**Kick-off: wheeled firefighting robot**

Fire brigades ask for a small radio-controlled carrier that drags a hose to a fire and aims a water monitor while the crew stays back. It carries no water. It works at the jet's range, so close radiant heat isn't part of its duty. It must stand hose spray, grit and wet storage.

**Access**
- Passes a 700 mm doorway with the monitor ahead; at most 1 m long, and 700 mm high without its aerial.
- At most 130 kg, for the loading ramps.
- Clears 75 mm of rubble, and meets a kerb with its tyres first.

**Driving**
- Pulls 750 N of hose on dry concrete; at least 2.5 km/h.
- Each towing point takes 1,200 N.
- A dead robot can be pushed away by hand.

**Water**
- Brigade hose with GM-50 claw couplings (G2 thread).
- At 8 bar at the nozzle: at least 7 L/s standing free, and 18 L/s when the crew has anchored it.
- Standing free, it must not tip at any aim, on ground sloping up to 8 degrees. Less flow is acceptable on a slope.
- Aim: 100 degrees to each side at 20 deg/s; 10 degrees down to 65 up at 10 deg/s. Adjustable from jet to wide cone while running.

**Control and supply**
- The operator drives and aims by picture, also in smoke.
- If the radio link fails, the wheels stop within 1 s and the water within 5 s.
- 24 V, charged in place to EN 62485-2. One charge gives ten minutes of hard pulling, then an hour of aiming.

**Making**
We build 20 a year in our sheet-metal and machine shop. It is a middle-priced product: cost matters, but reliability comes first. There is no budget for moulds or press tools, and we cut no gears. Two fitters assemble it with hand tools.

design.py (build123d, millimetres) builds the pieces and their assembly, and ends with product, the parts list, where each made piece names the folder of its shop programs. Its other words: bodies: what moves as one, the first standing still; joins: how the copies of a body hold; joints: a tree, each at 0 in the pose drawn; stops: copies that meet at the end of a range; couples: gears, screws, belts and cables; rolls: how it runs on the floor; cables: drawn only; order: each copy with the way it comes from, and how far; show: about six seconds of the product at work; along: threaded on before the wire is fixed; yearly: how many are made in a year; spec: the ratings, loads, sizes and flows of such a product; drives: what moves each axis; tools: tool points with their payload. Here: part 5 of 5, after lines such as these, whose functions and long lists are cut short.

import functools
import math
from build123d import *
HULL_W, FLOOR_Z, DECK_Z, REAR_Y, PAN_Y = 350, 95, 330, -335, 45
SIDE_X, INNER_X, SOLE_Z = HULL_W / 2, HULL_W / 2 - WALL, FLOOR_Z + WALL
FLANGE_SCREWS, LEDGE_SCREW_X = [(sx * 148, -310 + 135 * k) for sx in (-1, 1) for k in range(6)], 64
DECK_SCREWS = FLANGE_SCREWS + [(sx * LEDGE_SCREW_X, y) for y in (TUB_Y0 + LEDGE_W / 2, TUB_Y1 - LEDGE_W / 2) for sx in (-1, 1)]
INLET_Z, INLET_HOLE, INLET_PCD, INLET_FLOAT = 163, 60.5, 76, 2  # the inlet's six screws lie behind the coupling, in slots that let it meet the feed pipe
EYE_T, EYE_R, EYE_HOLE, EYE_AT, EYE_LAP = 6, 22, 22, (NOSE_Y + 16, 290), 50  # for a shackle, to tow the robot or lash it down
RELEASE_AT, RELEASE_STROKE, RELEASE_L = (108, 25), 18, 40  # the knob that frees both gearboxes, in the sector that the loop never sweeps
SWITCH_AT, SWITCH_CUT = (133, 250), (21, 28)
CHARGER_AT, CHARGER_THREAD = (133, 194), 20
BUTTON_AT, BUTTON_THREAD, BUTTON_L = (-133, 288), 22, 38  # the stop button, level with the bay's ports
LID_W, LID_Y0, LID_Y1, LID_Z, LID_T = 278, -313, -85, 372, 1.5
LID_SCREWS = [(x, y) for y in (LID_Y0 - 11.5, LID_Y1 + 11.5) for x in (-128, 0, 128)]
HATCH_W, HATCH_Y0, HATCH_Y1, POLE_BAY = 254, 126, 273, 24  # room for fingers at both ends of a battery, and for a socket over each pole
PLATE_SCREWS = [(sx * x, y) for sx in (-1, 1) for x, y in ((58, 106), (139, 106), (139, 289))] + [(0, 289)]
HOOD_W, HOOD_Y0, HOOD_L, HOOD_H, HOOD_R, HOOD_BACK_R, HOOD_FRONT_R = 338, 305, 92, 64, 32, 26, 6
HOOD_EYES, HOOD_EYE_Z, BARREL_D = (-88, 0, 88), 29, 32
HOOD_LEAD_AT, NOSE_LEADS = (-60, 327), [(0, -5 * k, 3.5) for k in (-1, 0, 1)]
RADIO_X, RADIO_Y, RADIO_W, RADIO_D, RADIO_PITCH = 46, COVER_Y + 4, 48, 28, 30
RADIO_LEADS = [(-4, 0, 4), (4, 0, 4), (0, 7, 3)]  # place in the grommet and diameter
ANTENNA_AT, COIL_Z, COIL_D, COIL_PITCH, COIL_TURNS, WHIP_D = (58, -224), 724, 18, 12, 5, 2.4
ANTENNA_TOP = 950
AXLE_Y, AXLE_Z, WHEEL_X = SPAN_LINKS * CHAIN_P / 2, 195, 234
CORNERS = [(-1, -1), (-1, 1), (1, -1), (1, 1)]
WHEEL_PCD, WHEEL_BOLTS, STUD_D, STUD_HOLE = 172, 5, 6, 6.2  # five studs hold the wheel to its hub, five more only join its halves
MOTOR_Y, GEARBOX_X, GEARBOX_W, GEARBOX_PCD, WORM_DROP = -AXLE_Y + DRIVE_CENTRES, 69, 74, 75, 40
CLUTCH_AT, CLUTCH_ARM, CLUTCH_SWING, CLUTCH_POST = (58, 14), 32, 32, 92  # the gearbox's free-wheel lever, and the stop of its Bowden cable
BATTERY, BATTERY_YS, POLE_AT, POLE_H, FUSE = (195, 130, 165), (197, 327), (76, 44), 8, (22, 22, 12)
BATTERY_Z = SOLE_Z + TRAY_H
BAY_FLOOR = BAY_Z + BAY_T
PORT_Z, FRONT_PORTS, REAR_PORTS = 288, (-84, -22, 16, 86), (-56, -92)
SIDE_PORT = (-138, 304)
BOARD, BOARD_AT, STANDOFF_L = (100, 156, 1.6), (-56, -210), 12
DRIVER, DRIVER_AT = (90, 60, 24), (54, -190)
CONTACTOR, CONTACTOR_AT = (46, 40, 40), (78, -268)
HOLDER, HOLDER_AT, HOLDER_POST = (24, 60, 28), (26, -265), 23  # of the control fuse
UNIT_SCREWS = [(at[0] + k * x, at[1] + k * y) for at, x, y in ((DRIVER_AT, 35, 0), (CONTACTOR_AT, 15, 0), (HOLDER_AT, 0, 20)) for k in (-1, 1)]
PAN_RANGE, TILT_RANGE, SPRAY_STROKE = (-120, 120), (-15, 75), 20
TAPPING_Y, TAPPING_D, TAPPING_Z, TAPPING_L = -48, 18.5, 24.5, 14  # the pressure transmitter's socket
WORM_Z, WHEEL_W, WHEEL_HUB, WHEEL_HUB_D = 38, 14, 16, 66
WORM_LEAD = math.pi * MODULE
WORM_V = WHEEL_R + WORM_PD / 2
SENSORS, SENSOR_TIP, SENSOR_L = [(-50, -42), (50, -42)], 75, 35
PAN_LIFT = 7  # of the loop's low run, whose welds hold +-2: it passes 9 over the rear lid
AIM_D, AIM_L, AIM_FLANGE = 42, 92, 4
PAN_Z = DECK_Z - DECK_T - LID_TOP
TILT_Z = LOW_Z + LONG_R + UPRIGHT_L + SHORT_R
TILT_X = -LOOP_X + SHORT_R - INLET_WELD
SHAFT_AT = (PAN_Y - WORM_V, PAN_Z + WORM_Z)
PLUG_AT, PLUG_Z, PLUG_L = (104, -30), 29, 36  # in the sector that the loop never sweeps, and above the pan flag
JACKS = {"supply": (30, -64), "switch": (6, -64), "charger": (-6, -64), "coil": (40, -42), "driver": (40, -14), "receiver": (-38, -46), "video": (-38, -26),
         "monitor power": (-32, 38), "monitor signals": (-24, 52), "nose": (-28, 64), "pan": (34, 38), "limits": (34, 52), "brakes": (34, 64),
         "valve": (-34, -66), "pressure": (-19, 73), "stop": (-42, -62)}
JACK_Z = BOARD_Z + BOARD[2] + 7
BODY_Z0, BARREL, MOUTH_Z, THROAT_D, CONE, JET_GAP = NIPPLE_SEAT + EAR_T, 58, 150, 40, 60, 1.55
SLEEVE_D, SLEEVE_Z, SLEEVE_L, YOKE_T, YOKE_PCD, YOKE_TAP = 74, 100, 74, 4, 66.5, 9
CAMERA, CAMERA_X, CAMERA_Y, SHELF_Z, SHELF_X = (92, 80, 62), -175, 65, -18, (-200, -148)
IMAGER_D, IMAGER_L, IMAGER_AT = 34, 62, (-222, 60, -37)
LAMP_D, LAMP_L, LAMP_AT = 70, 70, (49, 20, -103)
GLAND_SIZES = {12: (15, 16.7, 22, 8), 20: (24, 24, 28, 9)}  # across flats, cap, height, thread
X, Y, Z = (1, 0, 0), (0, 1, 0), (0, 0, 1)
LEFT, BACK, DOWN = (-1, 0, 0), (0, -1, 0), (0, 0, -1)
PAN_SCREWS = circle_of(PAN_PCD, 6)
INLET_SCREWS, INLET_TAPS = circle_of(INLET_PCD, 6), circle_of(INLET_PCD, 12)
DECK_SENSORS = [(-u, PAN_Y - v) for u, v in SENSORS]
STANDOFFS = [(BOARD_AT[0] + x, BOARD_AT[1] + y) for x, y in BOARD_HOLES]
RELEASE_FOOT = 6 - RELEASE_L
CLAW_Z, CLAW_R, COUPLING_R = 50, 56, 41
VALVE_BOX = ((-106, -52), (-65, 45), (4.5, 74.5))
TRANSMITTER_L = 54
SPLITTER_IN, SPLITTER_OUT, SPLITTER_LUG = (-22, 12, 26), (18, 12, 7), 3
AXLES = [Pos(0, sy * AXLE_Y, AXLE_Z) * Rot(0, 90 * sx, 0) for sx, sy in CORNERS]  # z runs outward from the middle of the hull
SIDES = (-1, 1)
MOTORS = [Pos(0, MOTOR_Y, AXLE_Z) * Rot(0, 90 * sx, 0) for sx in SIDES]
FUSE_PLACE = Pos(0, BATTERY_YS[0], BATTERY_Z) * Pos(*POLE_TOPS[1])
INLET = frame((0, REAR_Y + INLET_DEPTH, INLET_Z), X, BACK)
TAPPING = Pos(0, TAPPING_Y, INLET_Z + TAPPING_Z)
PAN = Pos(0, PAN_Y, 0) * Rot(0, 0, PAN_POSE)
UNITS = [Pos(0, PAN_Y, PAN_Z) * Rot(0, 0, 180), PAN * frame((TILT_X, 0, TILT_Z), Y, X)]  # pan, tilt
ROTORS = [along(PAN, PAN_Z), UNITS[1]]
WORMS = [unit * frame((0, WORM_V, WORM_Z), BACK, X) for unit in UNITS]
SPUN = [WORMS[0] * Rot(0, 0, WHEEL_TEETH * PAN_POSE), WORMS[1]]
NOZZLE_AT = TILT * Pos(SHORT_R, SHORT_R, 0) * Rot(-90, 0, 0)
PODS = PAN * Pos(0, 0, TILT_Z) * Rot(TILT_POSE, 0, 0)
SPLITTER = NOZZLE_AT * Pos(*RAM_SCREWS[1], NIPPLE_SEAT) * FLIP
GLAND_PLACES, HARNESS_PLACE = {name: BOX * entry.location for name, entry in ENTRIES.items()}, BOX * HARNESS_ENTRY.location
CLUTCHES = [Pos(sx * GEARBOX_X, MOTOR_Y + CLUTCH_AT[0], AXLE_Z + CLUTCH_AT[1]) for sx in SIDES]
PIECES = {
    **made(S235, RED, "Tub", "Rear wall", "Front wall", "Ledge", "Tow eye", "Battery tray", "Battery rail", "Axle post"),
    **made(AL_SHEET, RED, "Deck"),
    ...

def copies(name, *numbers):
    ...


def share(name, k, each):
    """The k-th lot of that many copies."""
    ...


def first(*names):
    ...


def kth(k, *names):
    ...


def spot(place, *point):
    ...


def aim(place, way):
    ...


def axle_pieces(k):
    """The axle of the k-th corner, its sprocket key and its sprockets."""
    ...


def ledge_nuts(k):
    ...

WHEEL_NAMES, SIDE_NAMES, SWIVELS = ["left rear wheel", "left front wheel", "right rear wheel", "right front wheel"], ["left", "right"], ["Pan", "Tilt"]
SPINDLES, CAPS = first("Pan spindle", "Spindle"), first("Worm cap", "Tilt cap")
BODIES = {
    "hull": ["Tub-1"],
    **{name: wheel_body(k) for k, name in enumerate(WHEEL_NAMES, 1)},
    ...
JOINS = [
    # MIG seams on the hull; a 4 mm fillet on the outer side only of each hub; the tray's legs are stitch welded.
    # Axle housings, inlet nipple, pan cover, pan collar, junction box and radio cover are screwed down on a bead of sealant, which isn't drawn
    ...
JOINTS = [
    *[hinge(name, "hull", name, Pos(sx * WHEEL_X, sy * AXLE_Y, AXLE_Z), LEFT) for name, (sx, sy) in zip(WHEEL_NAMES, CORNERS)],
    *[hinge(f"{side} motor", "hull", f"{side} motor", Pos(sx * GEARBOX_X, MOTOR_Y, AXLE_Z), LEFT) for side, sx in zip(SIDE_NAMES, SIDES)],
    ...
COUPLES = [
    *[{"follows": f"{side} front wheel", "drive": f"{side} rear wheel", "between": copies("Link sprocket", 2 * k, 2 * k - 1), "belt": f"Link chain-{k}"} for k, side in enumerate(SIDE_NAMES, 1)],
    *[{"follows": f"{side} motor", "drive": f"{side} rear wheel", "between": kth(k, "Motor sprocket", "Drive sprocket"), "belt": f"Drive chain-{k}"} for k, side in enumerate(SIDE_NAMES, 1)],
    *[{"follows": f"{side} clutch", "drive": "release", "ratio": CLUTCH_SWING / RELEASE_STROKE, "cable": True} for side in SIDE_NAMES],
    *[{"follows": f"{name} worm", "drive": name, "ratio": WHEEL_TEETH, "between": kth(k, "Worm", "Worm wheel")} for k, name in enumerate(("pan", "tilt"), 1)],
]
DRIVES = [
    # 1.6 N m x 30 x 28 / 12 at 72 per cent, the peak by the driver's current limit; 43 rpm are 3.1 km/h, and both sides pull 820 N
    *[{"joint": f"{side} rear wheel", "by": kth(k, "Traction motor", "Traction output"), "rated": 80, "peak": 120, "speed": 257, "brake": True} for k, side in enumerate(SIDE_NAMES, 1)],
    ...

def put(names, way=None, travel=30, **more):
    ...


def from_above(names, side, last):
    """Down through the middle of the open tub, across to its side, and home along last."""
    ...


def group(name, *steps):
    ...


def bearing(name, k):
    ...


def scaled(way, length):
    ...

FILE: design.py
def axle_unit(k):
    out, inward, keyed = (aim(AXLES[k - 1], way) for way in (Z, DOWN, X))
    shaft, feather, sprockets = axle_pieces(k)
    lowered = lambda length: {"path": [scaled(inward, length), [0, 0, 220]]}
    return [
        group(f"axle unit {k}", put(f"Axle housing-{k}"), put(f"Lip seal-{k}", inward, 60), put(bearing("Axle", 2 * k), inward, 50), put(f"Outer spacer-{k}", inward, 40),
              put(f"Inner spacer-{2 * k}", inward, 40), put(bearing("Axle", 2 * k - 1), inward), put(shaft, out, 110), put(f"Inner spacer-{2 * k - 1}", inward, 60), put([feather, f"Hub key-{k}"], keyed, 20)),
        put(f"@axle unit {k}", out, 70), put(share("Housing washer", k, 4), out, 70), put(share("Housing bolt", k, 4), out, 70),
        *[put(c, **lowered(70)) for c in sprockets], put(f"End washer-{2 * k - 1}", **lowered(30)), put(f"Axle bolt-{k}", **lowered(45))]


def wheel(k):
    out, inward = aim(AXLES[k - 1], Z), aim(AXLES[k - 1], DOWN)
    rim_studs, rim_nuts, wheel_studs, wheel_nuts = (share(name, k, WHEEL_BOLTS) for name in ("Rim stud", "Rim nut", "Wheel stud", "Wheel nut"))
    return [
        group(f"hub {k}", put(f"Hub boss-{k}"), put(f"Hub star-{k}", inward, 20)),
        group(f"wheel {k}", put(f"Outer rim-{k}"), put(rim_studs + wheel_studs, out, 60), put(kth(k, "Tyre", "Inner tube"), inward, 90), put(f"Inner rim-{k}", inward, 70),
              put(rim_nuts, inward, 60), put(f"@hub {k}", inward, 70), put(wheel_nuts, inward, 60)),
        put(f"@wheel {k}", out, 80), put(f"End washer-{2 * k}", out, 40), put(f"Wheel screw-{k}", out, 60)]


def traction_drive(k):
    out, inward = aim(MOTORS[k - 1], Z), aim(MOTORS[k - 1], DOWN)
    return [
        group(f"drive {k}", put(kth(k, "Traction motor", "Traction output", "Clutch lever")), put(f"{SIDE_NAMES[k - 1].title()} motor mount-1", out, 90), put(share("Gearbox screw", k, 4), out, 70),
              put(f"Motor sprocket-{k}", out, 30), put(f"Set screw-{k}", BACK, 70)),
        put(f"@drive {k}", path=[scaled(inward, 40), [0, 0, 30], [0, 30, 0], [0, 0, 240]]), put(share("Mount washer", k, 3), DOWN), put(share("Mount screw", k, 3), DOWN),
        group(f"tensioner {k}", put(f"Tensioner slider-{k}"), *[put(c, inward, 40) for c in kth(k, "Tensioner sleeve", "Chain tensioner", "Tensioner washer", "Tensioner bolt")]),
        put(share("Slider bolt", k, 2), out), put(f"@tensioner {k}", path=[scaled(inward, 45), [0, 0, 220]]),
        *[put(share(name, k, 2), path=[scaled(inward, 46), [0, 0, 220]]) for name in ("Slider washer", "Tensioner nut")],
        # Each chain is laid round its sprockets and closed with a connecting link
        put(f"Link chain-{k}", in_place="wound"), put(f"Drive chain-{k}", in_place="wound")]


def swivel_steps(k):
    """The spindle's stack, the case over it, and then the worm, which is screwed into the wheel's throat."""
    ahead, behind, up, free_end, name = aim(WORMS[k - 1], Z), aim(WORMS[k - 1], DOWN), aim(UNITS[k - 1], Z), aim(UNITS[k - 1], DOWN), SWIVELS[k - 1]
    return [
        put(f"Dust O-ring-{k}", free_end, 70), put(f"{name} cover-1", free_end, 70), put(bearing("Swivel", 2 * k), free_end, 60), put(f"Wheel key-{k}", aim(ROTORS[k - 1], X), 60),
        put(f"Worm wheel-{k}", free_end, 50), put(bearing("Swivel", 2 * k - 1), free_end, 40), put(f"Circlip-{k}", free_end), put(f"@case {k}", free_end, 75),
        put(f"@worm {k}", behind, 130, lead=WORM_LEAD, at=spot(WORMS[k - 1], 0, 0, 0)), put(bearing("Worm", k), ahead, 40), put(CAPS[k - 1], behind), put(share("Cap screw", k, 4), behind),
        put(first(f"{name} motor", f"{name} output"), ahead), put(share("Motor screw", k, 4), ahead, 110)]


def swivel_groups(k):
    up, behind = aim(UNITS[k - 1], Z), aim(WORMS[k - 1], DOWN)
    return [group(f"worm {k}", put(f"Worm-{k}"), put(bearing("Thrust", k), behind, 40), *[put("Worm circlip-1", behind)] * (k == 1)),
            group(f"case {k}", put(f"Gear case-{k}"), put(share("Limit switch", k, 2), up, 40), put(share("Limit switch nut", k, 2), up))]


def stops(start, count):
    return copies("Gasket stop", *range(start + 1, start + count + 1))


PAN_LEFT, PAN_RIGHT, PAN_AHEAD, PAN_BACK = (aim(PAN, way) for way in (LEFT, X, Y, BACK))
JET, UPSTREAM, POD_UP, POD_DOWN = aim(NOZZLE_AT, Z), aim(NOZZLE_AT, DOWN), aim(PODS, Z), aim(PODS, DOWN)
GLAND_STEPS = [step for gland_name, nut_name, place in [*[(*kth(k, "Lead gland", "Gland nut"), p) for k, p in enumerate(GLAND_PLACES.values(), 1)], ("Harness gland-1", "Socket nut-4", HARNESS_PLACE)]
               for step in (put(gland_name, aim(place, Z)), put(nut_name, path=[scaled(aim(place, DOWN), 7), [0, 0, -50]]))]
ORDER = [
    put("Tub-1"), *[from_above(share("Axle post", k, 2), sx, [-4 * sx, 0, 0]) for k, sx in enumerate(SIDES, 1)],
    group("tray", put("Battery tray-1"), put(copies("Battery rail", 1, 2), Z), put(share("Tray nut", 1, 2), DOWN, 40)), put("@tray", Z, 260), group("rear", put("Rear wall-1"), put("Inlet cup-1", Y)), put("@rear", BACK), put("Front wall-1", Y, 50),
    put(copies("Ledge", 1, 2), Z), put("Tow eye-1", LEFT), put("Tow eye-2", X),
    # The welded hull is drilled through the deck's holes, and then its nuts are squeezed in
    *[put(share("Deck nut", k, len(FLANGE_SCREWS) // 4), path=[[0, 0, -20], [-70 * sx, -20 * sy, 0], [0, 0, 240]]) for k, (sx, sy) in enumerate(CORNERS, 1)],
    *[put(ledge_nuts(k), path=[[0, 0, -10], [0, -40 * sy, 0], [0, 0, 60]]) for k, sy in enumerate(SIDES, 1)],
    from_above(share("Stay nut", 1, 4), -1, [20, 0, 0]), from_above(share("Bearing nut", 1, 2), 1, [-20, 0, 0]),
    put(copies("Drain grommet", 1, 2), DOWN, 10), put("Vent-1", X), from_above("Vent nut-1", 1, [-10, 0, 0]),
    put(first("Main switch", "Switch rocker"), BACK), put(first("Charging socket", "Socket cap"), BACK), from_above("Socket nut-1", 1, [0, 60, 0]),
    put(first("Stop switch", "Stop button"), BACK, 50), from_above("Button nut-1", -1, [0, 60, 0]),
    *[step for k in range(1, 5) for step in axle_unit(k)],
    # Valve and hose coupling are each drawn up on their seal, with thread lock; the inlet's screws take the twist of coupling a hose
    group("valve", put(first("Water valve", "Valve disc")), put("Pipe seal-3", BACK), put("Inlet nipple-1", BACK)),
    put("@valve", path=[[0, 54, 0], [0, 0, 260]]), put(share("Inlet screw", 1, len(INLET_SCREWS)), BACK), put("Pipe seal-1", BACK),
    put(first("Hose coupling", "Blank cap"), BACK, 40),
    put("Pipe coupling-1", path=[[0, 29, 0], [0, 0, 260]]),
    *[step for k in (1, 2) for step in traction_drive(k)],
    # The pan unit is built and pressure-tested with its feed pipe on the bench; the pipe coupling is tightened once the deck has drawn it into place
    *swivel_groups(1), *swivel_groups(2),
    group("feed pipe", put("Feed tube-1"), put("Weld socket-1", Z), put("Long elbow-1", Y), put("Pipe ring-1", Z), put("Pan socket-1", Z), put("Swivel O-ring-1", Z),
          put("Pressure transmitter-1", Z), put("Hose barb-1", DOWN)),
    group("pan unit", put("Pan spindle-1"), put("Stop pin-1", Z), *swivel_steps(1), put("Worm pin-1", aim(SPUN[0], X), 50),
          put("@feed pipe", DOWN, 50), put(share("Tie spacer", 1, 4), DOWN), put(share("Pan tie bolt", 1, 4), DOWN, 70)),
    put("@pan unit", path=[[0, 32, 0], [0, 0, 260]]), put("Leak hose-1", DOWN, 170),
    group("deck", put("Deck-1"), put(["Deck grommet-1", *copies("Switch grommet", 1, 2)], Z, 12), put("Harness plug-1", Z), put(first("Release housing", "Release knob"), Z, 50),
          put(copies("Socket nut", 2, 3), DOWN, 40), put("Vent-2", Z), put("Vent nut-2", DOWN)),
    put(stops(0, len(DECK_SCREWS)), Z), put("Deck gasket-1", Z), put("@deck", Z, 50), put(share("Deck screw", 1, len(DECK_SCREWS)), Z),
    put("Pan collar-1", Z), put(share("Pan screw", 1, len(PAN_SCREWS)), Z),
    put("Pan shaft-1", X, 130), put("Shaft bearing-1", X, 40), put(share("Bearing screw", 1, 2), X, 40), put("Handwheel-1", X), put("Handwheel pin-1", aim(SPUN[0], X), 50),
    # The batteries go in through the hatch, as they do when they are changed
    put("Battery-2", path=[[0, -125, 0], [0, 0, 240]]), put("Battery-1", Z, 240), put("Battery stop-1", Z, 240), put(share("Floor screw", 1, 2), Z, 220),
    put("Battery strap-1", in_place="threaded"), put("Main fuse-1", Z, 80), put("Fuse bolt-1", Z, 80),
    put(stops(len(DECK_SCREWS), len(PLATE_SCREWS)), Z), put("Hatch gasket-1", Z), put("Battery lid-1", Z), put(share("Hatch screw", 1, len(PLATE_SCREWS)), Z),
    group("nose", put("Nose hood-1"), put(["Head lamp-1", "Driving camera-1", "Head lamp-2"], Y, 40), put(share("Barrel nut", 1, 3), path=[[0, -30, 0], [0, 0, -60]])),
    put("@nose", Z), put(share("Hood washer", 1, 4), Z), put(share("Hood screw", 1, 4), Z, 80),
    group("loop", put("Long elbow-2"), put("Pan flag-1", DOWN, 20), put("Loop tube-1", PAN_LEFT), put("Long elbow-3", PAN_LEFT), put("Loop ring-1", Z),
          put("Short elbow-1", Z), put("Tilt socket-1", PAN_RIGHT), put("Swivel O-ring-2", PAN_RIGHT), put("Cable tie-1", in_place="tied"), put("Pan seal-1", DOWN)),
    put("Pipe seal-4", Z), put("@loop", Z), put(share("Loop screw", 1, 4), Z, 110),
    group("junction box", put("Junction box-1"), *GLAND_STEPS),
    group("tilt unit", put("Short elbow-2"), put("Tilt flag-1", PAN_LEFT, 20), put("Spindle-1", PAN_LEFT), put("Pipe nipple-1", JET), put("Actuator plate-1", JET), *swivel_steps(2),
          put(share("Stop washer", 1, 2), PAN_RIGHT, 8), put(share("Stop screw", 1, 2), PAN_RIGHT, 12), put(share("Clip screw", 1, 2), PAN_BACK), put("Handwheel-2", PAN_BACK), put("Handwheel pin-2", Z, 50),
          put("@junction box", DOWN), put(share("Junction screw", 1, 2), DOWN, 60), put("Junction lid-1", DOWN), put(share("Junction lid screw", 1, 4), DOWN)),
    put("@tilt unit", PAN_RIGHT, 70), put(share("Tie washer", 1, 4), PAN_LEFT), put(share("Tilt tie bolt", 1, 4), PAN_LEFT, 70),
    group("nozzle", put("Nozzle body-1"), put("Guide band-1", JET, 60), put("Sleeve O-ring-1", JET), put("Guide band-2", JET), put("Spider-1", UPSTREAM, 40), put("Nozzle stem-1", JET, 120), put("Stem screw-1", UPSTREAM, 50),
          put("Baffle-1", JET), put("Flow ring-1", JET), put("Stem screw-2", JET), put("Pipe seal-2", UPSTREAM, 40)),
    group("sleeve", put("Spray sleeve-1"), put("Sleeve yoke-1", UPSTREAM), put(share("Yoke screw", 1, 3), UPSTREAM)),
    put("Nozzle O-ring-1", JET), put("@nozzle", JET, 40), put(first("Spray actuator", "Actuator rod", "Actuator plug"), JET), *[put(c, UPSTREAM) for c in first("Actuator screw", "Lead splitter", "Splitter screw")],
    put("@sleeve", JET, 80), put("Rod screw-1", JET, 90),
    group("pods", put("Pod bracket-1"), put(first("Aiming camera", "Camera visor"), POD_UP), put(copies("Pod screw", 1, 2), POD_DOWN), put("Thermal imager-1", JET), put("Pod screw-3", UPSTREAM),
          put("Work lamp-1", JET), put("Lamp screw-1", UPSTREAM)),
    put("@pods", path=[scaled(POD_DOWN, 2), scaled(JET, 260)]), put(share("Bracket screw", 1, 4), POD_DOWN, 14),
    group("bay", put("Electronics bay-1"), put(share("Standoff", 1, len(STANDOFFS)), DOWN, 20), put(share("Bay grommet", 1, 4), Y, 10), put(copies("Bay grommet", 5, 6), BACK, 10), put("Bay grommet-7", X, 10),
          put(first("Traction driver", "Contactor", "Control fuse", "Control board"), Z, 90), put(share("Unit screw", 1, len(UNIT_SCREWS)), DOWN), put(share("Board screw", 1, len(STANDOFFS)), Z, 90)),
    put("@bay", Z, 100), put(share("Bay screw", 1, 4), Z),
    group("cover", put("Radio cover-1"), put(share("Insert", 1, 4), DOWN, 15)),
    group("lid", put("Rear lid-1"), put("Lid grommet-1", Z, 10), put(first("Receiver", "Video transmitter"), Z), put("@cover", Z, 210), put(share("Radio screw", 1, 8), DOWN, 60),
          put("Antenna-1", Z), put("Antenna nut-1", DOWN, 50), put("Breather-1", Z), put("Breather nut-1", DOWN, 50)),
    put(stops(len(DECK_SCREWS + PLATE_SCREWS), len(LID_SCREWS)), Z), put("Lid gasket-1", Z, 20), put("@lid", Z, 30), put(share("Lid washer", 1, 6), Z), put(share("Lid bolt", 1, 6), Z),
    group("fender", put("Fender-1"), put(first("Fender stay", "Front stay"), DOWN), put(share("Stay nut", 2, 4), DOWN, 120), put(share("Fender washer", 1, 4), Z), put(share("Fender screw", 1, 4), Z)),
    put("@fender", LEFT, 160), put(share("Stay screw", 1, 4), LEFT),
    *[step for k in range(1, 5) for step in wheel(k)],
]


# ---------------------------------------------------------------- cables
def clipped(d, points, finish="black rubber", body="hull", place=Location(), bend=3.3):
    """A lead that is clipped along straight runs, with a round bend of so many diameters at each corner."""
    corners = [(place * Pos(*p)).position for p in points]
    ways = [(b - a).normalized() for a, b in zip(corners, corners[1:])]
    stations = [(corners[0], ways[0])]
    for corner, before, after in zip(corners[1:], ways, ways[1:]):
        reach = bend * d * math.tan(math.radians(before.get_angle(after)) / 2)
        stations += [(corner - before * reach, before), (corner + after * reach, after)]
    stations.append((corners[-1], ways[-1]))
    kept = [s for s, later in zip(stations, stations[1:]) if (later[0] - s[0]).dot(s[1]) > 1] + stations[-1:]
    return {"d": d, "finish": finish, "through": [[body, [round(v, 1) for v in p], [round(v, 3) for v in way]] for p, way in kept]}


def hanging(d, start, end, *points):
    """A lead that hangs free through points (body, x, y, z) of the pan link's frame, from the way start to the way end."""
    at = [(PAN * Pos(*p[1:])).position for p in points]
    ways = [Vector(*start), *[((b - a).normalized() + (c - b).normalized()).normalized() for a, b, c in zip(at, at[1:], at[2:])], Vector(*end)]
    return {"d": d, "finish": "black rubber", "through": [[p[0], [round(v, 1) for v in here], [round(v, 3) for v in way]] for p, here, way in zip(points, at, ways)]}


def plugged(name, z, aside=0):
    """From a connector of the control board up to the height z."""
    return [(BOARD_AT[0] + JACKS[name][0] + aside, BOARD_AT[1] + JACKS[name][1], height) for height in (JACK_Z, z)]


def ported(name, z, y, aside=0):
    """From a connector of the control board straight out through the bay's wall, as far as y."""
    start, corner = plugged(name, z, aside)
    return [start, corner, (corner[0], y, z)]


def bridge(a, b, z):
    """Between two terminals that look up."""
    return [a, (*a[:2], z), (*b[:2], z), b]


def on(body, *points):
    return [(body, *p) for p in points]


def tilting(*points):
    """Points of the pods' frame, which tilt with the nozzle."""
    return on("nozzle", *[in_pan(*spot(PODS, *p)) for p in points])


def at_gland(place, size=12):
    return in_pan(*spot(place, 0, 0, GLAND_SIZES[size][2]))


def bowden(k, *run):
    """The sheath from the release housing along run to its stop on the k-th gearmotor, and the wire in it from the knob to the lever."""
    (x, y, z), post = spot(CLUTCHES[k], 0, 0, CLUTCH_ARM), round(MOTOR_Y + CLUTCH_POST, 1)
    sheath = clipped(5, [(*run[0][:2], DECK_Z - RELEASE_L), *run, (x, post + 4, z)], bend=7)
    wire = [["release", [*run[0][:2], DECK_Z + RELEASE_FOOT], list(DOWN)], *sheath["through"], [f"{SIDE_NAMES[k]} clutch", [x, y + 5, z], list(BACK)]]
    return [sheath, {"d": 1.6, "finish": "steel", "through": wire}]


POLES = {(sx, k): (sx * POLE_AT[0], y + way * POLE_AT[1], BATTERY_Z + BATTERY[2] + POLE_H / 2) for sx in SIDES for k, (y, way) in enumerate(zip(BATTERY_YS, (1, -1)), 1)}
CONTACT_IN, CONTACT_OUT = ((CONTACTOR_AT[0] + x, CONTACTOR_AT[1], BAY_FLOOR + CONTACTOR[2] + 10) for x in (12, -12))
CLAMP_Y, CLAMP_Z, POWER_X = DRIVER_AT[1] + 28, BAY_FLOOR + DRIVER[2] + 10, FRONT_PORTS[3]
MOTOR_BOX_X, MOTOR_BOX_Y, MOTOR_BOX_Z, BOWDEN_Z = GEARBOX_X - 11, MOTOR_Y + 110, AXLE_Z + 16, AXLE_Z + CLUTCH_AT[1] + CLUTCH_ARM
HOLDER_IN, HOLDER_OUT = ((HOLDER_AT[0], HOLDER_AT[1] + s * HOLDER_POST, BAY_FLOOR + HOLDER[2] + 8) for s in SIDES)
in_pan = lambda *point: spot(PAN.inverse(), *point)
LAMP_Y, LAMP_Z = HOOD_Y0 + HOOD_L - 30, DECK_Z + HOOD_EYE_Z
GLAND_TIPS = {name: at_gland(place) for name, place in GLAND_PLACES.items()}
SPLITTER_TIPS = [in_pan(*spot(SPLITTER, *p)) for p in (SPLITTER_IN, SPLITTER_OUT, (*SPLITTER_IN[:2], 0))]
RED_LEAD, RUN_X, RUN_Z = "red rubber", HATCH_W / 2 + 9, 310  # the leads to the nose and the batteries run beside the hatch, under the tub's flanges
beside = lambda at, x=0, y=0: (at[0] + x, at[1] + y, at[2])
CABLES = [
    # Lugs, terminal boots and the clips that hold the leads along their runs aren't drawn
    # 10 mm2: battery link, plus from the fuse through the contactor to the traction driver, minus
    clipped(6, [beside(POLES[-1, 1], y=8), beside(POLES[-1, 2], y=-8)]),
    clipped(6, [spot(FUSE_PLACE, FUSE[0] / 2, 0, 8), spot(FUSE_PLACE, RUN_X - 4 - POLE_AT[0], 0, 8), (RUN_X - 4, 105, RUN_Z), (POWER_X, 45, 278), (POWER_X, -45, 278), (POWER_X, -90, 293), (POWER_X, -140, 293),
                (CONTACT_IN[0], -200, 326), (*CONTACT_IN[:2], 326), CONTACT_IN], RED_LEAD),
    clipped(6, bridge(CONTACT_OUT, (52, CLAMP_Y - 6, CLAMP_Z), 324), RED_LEAD),
    clipped(6, [beside(POLES[1, 2], 8), beside(POLES[1, 2], 26), (RUN_X + 4, POLES[1, 2][1], RUN_Z), (RUN_X + 4, 100, RUN_Z), (POWER_X + 4, 40, 268), (POWER_X, -45, 268), (POWER_X, -90, 283), (POWER_X, CLAMP_Y, 283)]),
    # 2 x 4 mm2 to the traction motors, 2 x 0.5 mm2 to their brakes
    *[clipped(9, [(FRONT_PORTS[2] + 5 * sx, y, CLAMP_Z - 2) for y in (CLAMP_Y, -72)] + [(sx * MOTOR_BOX_X, y, MOTOR_BOX_Z - 8) for y in (-56, MOTOR_BOX_Y)]) for sx in SIDES],
    *[clipped(3.5, [*ported("brakes", 283, -92, 3 * sx), (FRONT_PORTS[1] + 3 * sx, -24, 226), *[(sx * MOTOR_BOX_X, MOTOR_BOX_Y + 6, z) for z in (226, MOTOR_BOX_Z)]]) for sx in SIDES],
    # Bowden cables to the free-wheel levers
    *bowden(0, (RELEASE_AT[0] - 3, RELEASE_AT[1], BOWDEN_Z - 10), (50, 2, BOWDEN_Z - 6), (-GEARBOX_X, 2, BOWDEN_Z)),
    *bowden(1, (RELEASE_AT[0] + 3, RELEASE_AT[1], BOWDEN_Z + 5), (GEARBOX_X, -22, BOWDEN_Z)),
    # 10 mm2 from the contactor's stud to the control fuse, and 1 mm2 only behind it; the contactor's coil, the driver's serial line, main switch, stop button and charging socket
    clipped(6, [(CONTACT_IN[0], CONTACT_IN[1] - 5, 297), (CONTACT_IN[0], -294, 297), beside(HOLDER_IN, 5)], RED_LEAD),
    clipped(3.5, [*plugged("supply", 294, 2), (0, HOLDER_OUT[1], 294), beside(HOLDER_OUT, -5)], RED_LEAD),
    clipped(3.5, [*plugged("supply", 334, -2), *[(POWER_X - 14, CLAMP_Y - 6, z) for z in (334, CLAMP_Z)]]),
    clipped(4, [*plugged("coil", 287), (CONTACTOR_AT[0] - CONTACTOR[0] / 2, CONTACTOR_AT[1] + 13, 287)]),
    clipped(3.5, [*plugged("driver", 298), *[(DRIVER_AT[0] - 26, DRIVER_AT[1] - 24, z) for z in (298, CLAMP_Z - 2)]]),
    clipped(4.5, [*ported("switch", PORT_Z, -322), (REAR_PORTS[0] + 6, -322, SWITCH_AT[1]), (SWITCH_AT[0] - SWITCH_CUT[0] / 2, -322, SWITCH_AT[1])]),
    clipped(4.5, [*ported("stop", PORT_Z, -314), (BUTTON_AT[0] + 10, -314, BUTTON_AT[1])]),
    clipped(4.5, [*ported("charger", PORT_Z, -320), (REAR_PORTS[0] - 6, -320, 235), (60, -320, 235), *[(CHARGER_AT[0], y, CHARGER_AT[1]) for y in (-298, REAR_Y + 16)]]),
    # Receiver, video transmitter and aerial
    *[clipped(d, [*plugged(name, z), (x, RADIO_Y, z), (x, RADIO_Y, 400), (math.copysign(RADIO_X - RADIO_W / 2, x), RADIO_Y, 400)]) for name, z, (x, _, d) in zip(("receiver", "video"), (342, 348), RADIO_LEADS)],
    *[clipped(d, [(RADIO_W / 2 - RADIO_X, RADIO_Y + y, 387), (x, RADIO_Y + y, 387), (x, RADIO_Y + y, 342), (*ANTENNA_AT, 342), (*ANTENNA_AT, LID_Z - 12)]) for x, y, d in RADIO_LEADS[2:]],
    # Pan motor with its encoder, pan limit switches, lamps and camera in the nose
    clipped(5, [*ported("pan", 295, -92), *[(-135, y, SHAFT_AT[1]) for y in (-66, SHAFT_AT[0] - AIM_D / 2 + 1)]]),
    *[clipped(3, [*ported("limits", PORT_Z, -86, aside), (aside - 62, -50, z), (aside - 62, y + turn, z), *[(x, y + turn, z)] * (x > 0), (x, y, z), (x, y, PAN_Z + SENSOR_TIP + PAN_LIFT - SENSOR_L)])
      for (x, y), aside, turn, z in zip(DECK_SENSORS, (4, -4), (24, -24), (248, 253))],
    *[clipped(d, [*ported("nose", 283, -92, -y), (-116 - y, -48, 258), (-116 - y, 30, 258), (-RUN_X - y, 100, RUN_Z), (-RUN_X - y, HOOD_LEAD_AT[1] + y, RUN_Z - 3),
                  *[(HOOD_LEAD_AT[0], HOOD_LEAD_AT[1] + y, z) for z in (RUN_Z - 3, LAMP_Z)], (x, LAMP_Y - 20, LAMP_Z), (x, LAMP_Y, LAMP_Z)]) for (_, y, d), x in zip(NOSE_LEADS, HOOD_EYES)],
    # Water valve and pressure transmitter
    clipped(4, [*ported("valve", PORT_Z, -316), *[(BOARD_AT[0] + JACKS["valve"][0], y, z) for y, z in ((-316, 244), (-280, 244), (-280, INLET_Z - VALVE_BOX[1][0]))]]),
    clipped(3.5, [*ported("pressure", PORT_Z, -52), (0, TAPPING_Y, 276), spot(TAPPING, 0, 0, TAPPING_L + TRANSMITTER_L)]),
    # To the monitor: two leads to the socket in the deck. From its plug the harness lies loose round the riser and rises behind the loop,
    # which never passes over it: panning left slackens it, panning right draws it over the smooth pan flag, 140 mm at most out of its free bight
    *[clipped(6, [*plugged(name, SIDE_PORT[1] + k), (-40, SIDE_PORT[0], SIDE_PORT[1] + k), (146, SIDE_PORT[0], SIDE_PORT[1] + k), (146, -80, 292 + k),
                  *[(PLUG_AT[0], PLUG_AT[1] - k, z) for z in (290 + k / 2, DECK_Z - 13)]]) for name, k in (("monitor power", 4), ("monitor signals", -4))],
    hanging(12, LEFT, PAN_AHEAD, *on("hull", in_pan(PLUG_AT[0] - PLUG_L, PLUG_AT[1], DECK_Z + PLUG_Z), in_pan(0, -44, 359), in_pan(-64, -24, 350)),
            *on("loop", (-97, -67, 366), (-109, -72, 401), (-84, -85, 435), (5, -75, 450), (47, -42, 496), (36, -36, 538), (6, -55, 556), (-20, -90, 538), (-42, -117, 488), (-78, -108, 467), at_gland(HARNESS_PLACE, 20))),
    # From the junction box over the outlet elbow to the splitter, and on to spray actuator and work lamp
    hanging(6, PAN_RIGHT, JET, *on("loop", GLAND_TIPS["actuator"], (-23, -43, 463), (-57, -78, 487), (-68, -64, 517)), *tilting((-22, -8, 36), (-2, 4, 42)), ("nozzle", *SPLITTER_TIPS[0])),
    hanging(4, PAN_RIGHT, POD_DOWN, ("nozzle", *SPLITTER_TIPS[1]), *tilting((80, 60, 58), (98, 72, 57), (94, 92, 63), (75, 92, 60), (71, 84, 40))),
    hanging(4, JET, PAN_LEFT, ("nozzle", *SPLITTER_TIPS[2]), *tilting((19, 98, 52), (23, 114, 10), (30, 112, -34), (70, 100, -58), (104, 82, -78), (LAMP_AT[0] + LAMP_D / 2, 66, LAMP_AT[2]))),
    # Aiming camera and thermal imager: a bight under the box gives them the slack to tilt
    hanging(5, PAN_RIGHT, JET, *on("loop", GLAND_TIPS["camera"], (-28, -17, 451), (-54, -52, 439), (-116, -63, 436), (-146, -55, 458), (-158, -36, 485), (-150, 1, 493)),
            *tilting((-156, 34, -20), (-167, 46, 7), (CAMERA_X, CAMERA_Y, SHELF_Z + CAMERA[2] / 2))),
    hanging(4, PAN_RIGHT, PAN_LEFT, *on("loop", GLAND_TIPS["imager"], (-22, -4, 448), (-50, -56, 434), (-118, -65, 430), (-150, -59, 451), (-165, -35, 487), (-155, 2, 488)),
            *tilting((-164, 43, -27), (-175, 68, -35), (IMAGER_AT[0] + IMAGER_D / 2, 90, IMAGER_AT[2]))),
    # Tilt motor and tilt limit switches
    hanging(5, PAN_AHEAD, Z, *on("loop", GLAND_TIPS["tilt motor"], (-96, 127, 486), (TILT_X + WORM_Z, 128, TILT_Z + WORM_V - AIM_D / 2 + 1))),
    hanging(3, PAN_LEFT, PAN_RIGHT, *on("loop", (TILT_X + SENSOR_TIP - SENSOR_L, -50, TILT_Z - 42), (-128, -50, TILT_Z - 42), (-160, -50, 499), (-145, 6, 486), (-171, 24, 473), (-171, 32, 464), GLAND_TIPS["rear switch"])),
    hanging(3, PAN_LEFT, PAN_RIGHT, *on("loop", (TILT_X + SENSOR_TIP - SENSOR_L, 50, TILT_Z - 42), (-128, 50, TILT_Z - 42), (-157, 50, 499), (-174, 57, 470), GLAND_TIPS["front switch"])),
]

product = {
    "name": "Wheeled firefighting robot",
    "yearly": 20,
    "pieces": PIECES,
    "bodies": BODIES,
    "joins": JOINS,
    "joints": JOINTS,
    "stops": [{"joint": "spray", "at": end, "between": first("Actuator rod", "Spray actuator")} for end in (-SPRAY_STROKE, 0)]
             + [{"joint": "release", "at": end, "between": first("Release knob", "Release housing")} for end in (0, RELEASE_STROKE)],
    "couples": COUPLES,
    "drives": DRIVES,
    "rolls": {"along": list(Y), "wheels": [[name, f"Tyre-{k}"] for k, name in enumerate(WHEEL_NAMES, 1)]},

    "tools": [{"on": "Nozzle body-1", "at": spot(NOZZLE_AT, 0, 0, MOUTH_Z), "payload_kg": 2}],  # water and a foam tube
    # Rails: 24 V from two 12 V 33 Ah batteries in series, through the 80 A main fuse on the plus pole. The hull carries no current.
    #   24 V traction, 52 A rated, 78 A peak: contactor, traction driver. The main switch drops the contactor and the brakes, and so does a lost radio link.
    #   Stop button: one break contact in the supply of contactor coil and brakes, the other in that of the water valve.
    #   24 V control, 7.6 A: 10 A control fuse at the tap, 10 A fuse on the board, main switch. 12 V 2 A and 5 V 1 A from converters on the board.
    #   Each feed to monitor, nose and valve has a resettable fuse of its own, so that a short there leaves radio and traction alive.
    #   Charging: 29 V 5 A through a diode and a 10 A fuse; the socket is dead until a charger feeds it, and then Q4 and Q5 hold contactor and brakes off.
    # Traction motors, 26 A, 39 A peak: the driver's two channels, 2 x 4 mm2. Brakes, 0.4 A each: Q2, 2 x 0.5 mm2. Contactor coil: Q1. Lamps, 0.8 A: Q3.
    # Pan motor, 2.1 A, 3.2 A peak, and its encoder: U3 and the controller's inputs, 6 cores. Pan limit switches, 12 V: one analogue input for the pair, 3 cores each.
    # Tilt motor, 1.7 A, 2.1 A peak: U4. Spray actuator, 0.5 A: U5. These, the tilt encoder and limit switches, work lamp, camera with its zoom and imager: the 16 cores of the harness.
    # Water valve, 24 V 0.6 A: a pulse output sets it, 3 cores. Pressure transmitter, 5 V: an analogue input that reads too high if its lead breaks, 3 cores.
    # Inclinometer, 5 V: U6 on the board, two analogue inputs. Receiver, 5 V: serial input. Video transmitter, 12 V: takes the signals of the three cameras. One addressed serial line commands driver, zoom and choice of camera.
    "cables": CABLES,
    "order": ORDER,
    "show": [{"move": {"roll": 500}, "seconds": 1.4}, {"move": {"pan": 60, "tilt": 45}, "seconds": 1.4}, {"move": {"valve": 90, "spray": -SPRAY_STROKE}, "seconds": 0.7},
             {"move": {"pan": -70, "tilt": 55}, "seconds": 1.8}, {"move": {"valve": 0, "spray": 0}, "seconds": 0.4}, {"move": {"pan": 0, "tilt": 0}, "seconds": 1.1}],
    "spec": {
        "grams": 110000,
        "size": [545, 860, ANTENNA_TOP], "volts": 24, "watts": 1400,
        "mates": [["Inlet nipple-1", "G2"]],
        "loads": [{"on": "Nozzle body-1", "newtons": 725, "way": UPSTREAM, "at": spot(NOZZLE_AT, 0, 0, MOUTH_Z)},  # the full jet of a robot that is lashed down, 18 L/s at 8 bar
                  {"on": "Hose coupling-1", "newtons": 750, "way": list(BACK), "at": spot(INLET, 0, 0, CLAW_Z)},  # the hose, at the grip of the tyres
                  *[{"on": f"Tow eye-{k}", "newtons": 1200, "way": list(Y), "at": [sx * (SIDE_X + EYE_T / 2), *EYE_AT]} for k, sx in enumerate(SIDES, 1)],  # the robot's weight
                  *[{"in": c, "bar": 8} for c in ("Feed tube-1", "Nozzle body-1")]],
        "flows": [{"of": "water", "bar": 8, "in": spot(INLET, 0, 0, CLAW_Z - 10), "out": spot(NOZZLE_AT, 0, 0, SLEEVE_Z + SLEEVE_L - 6), "open": {"valve": 90}, "shut": {"valve": 0}}],
    },
}
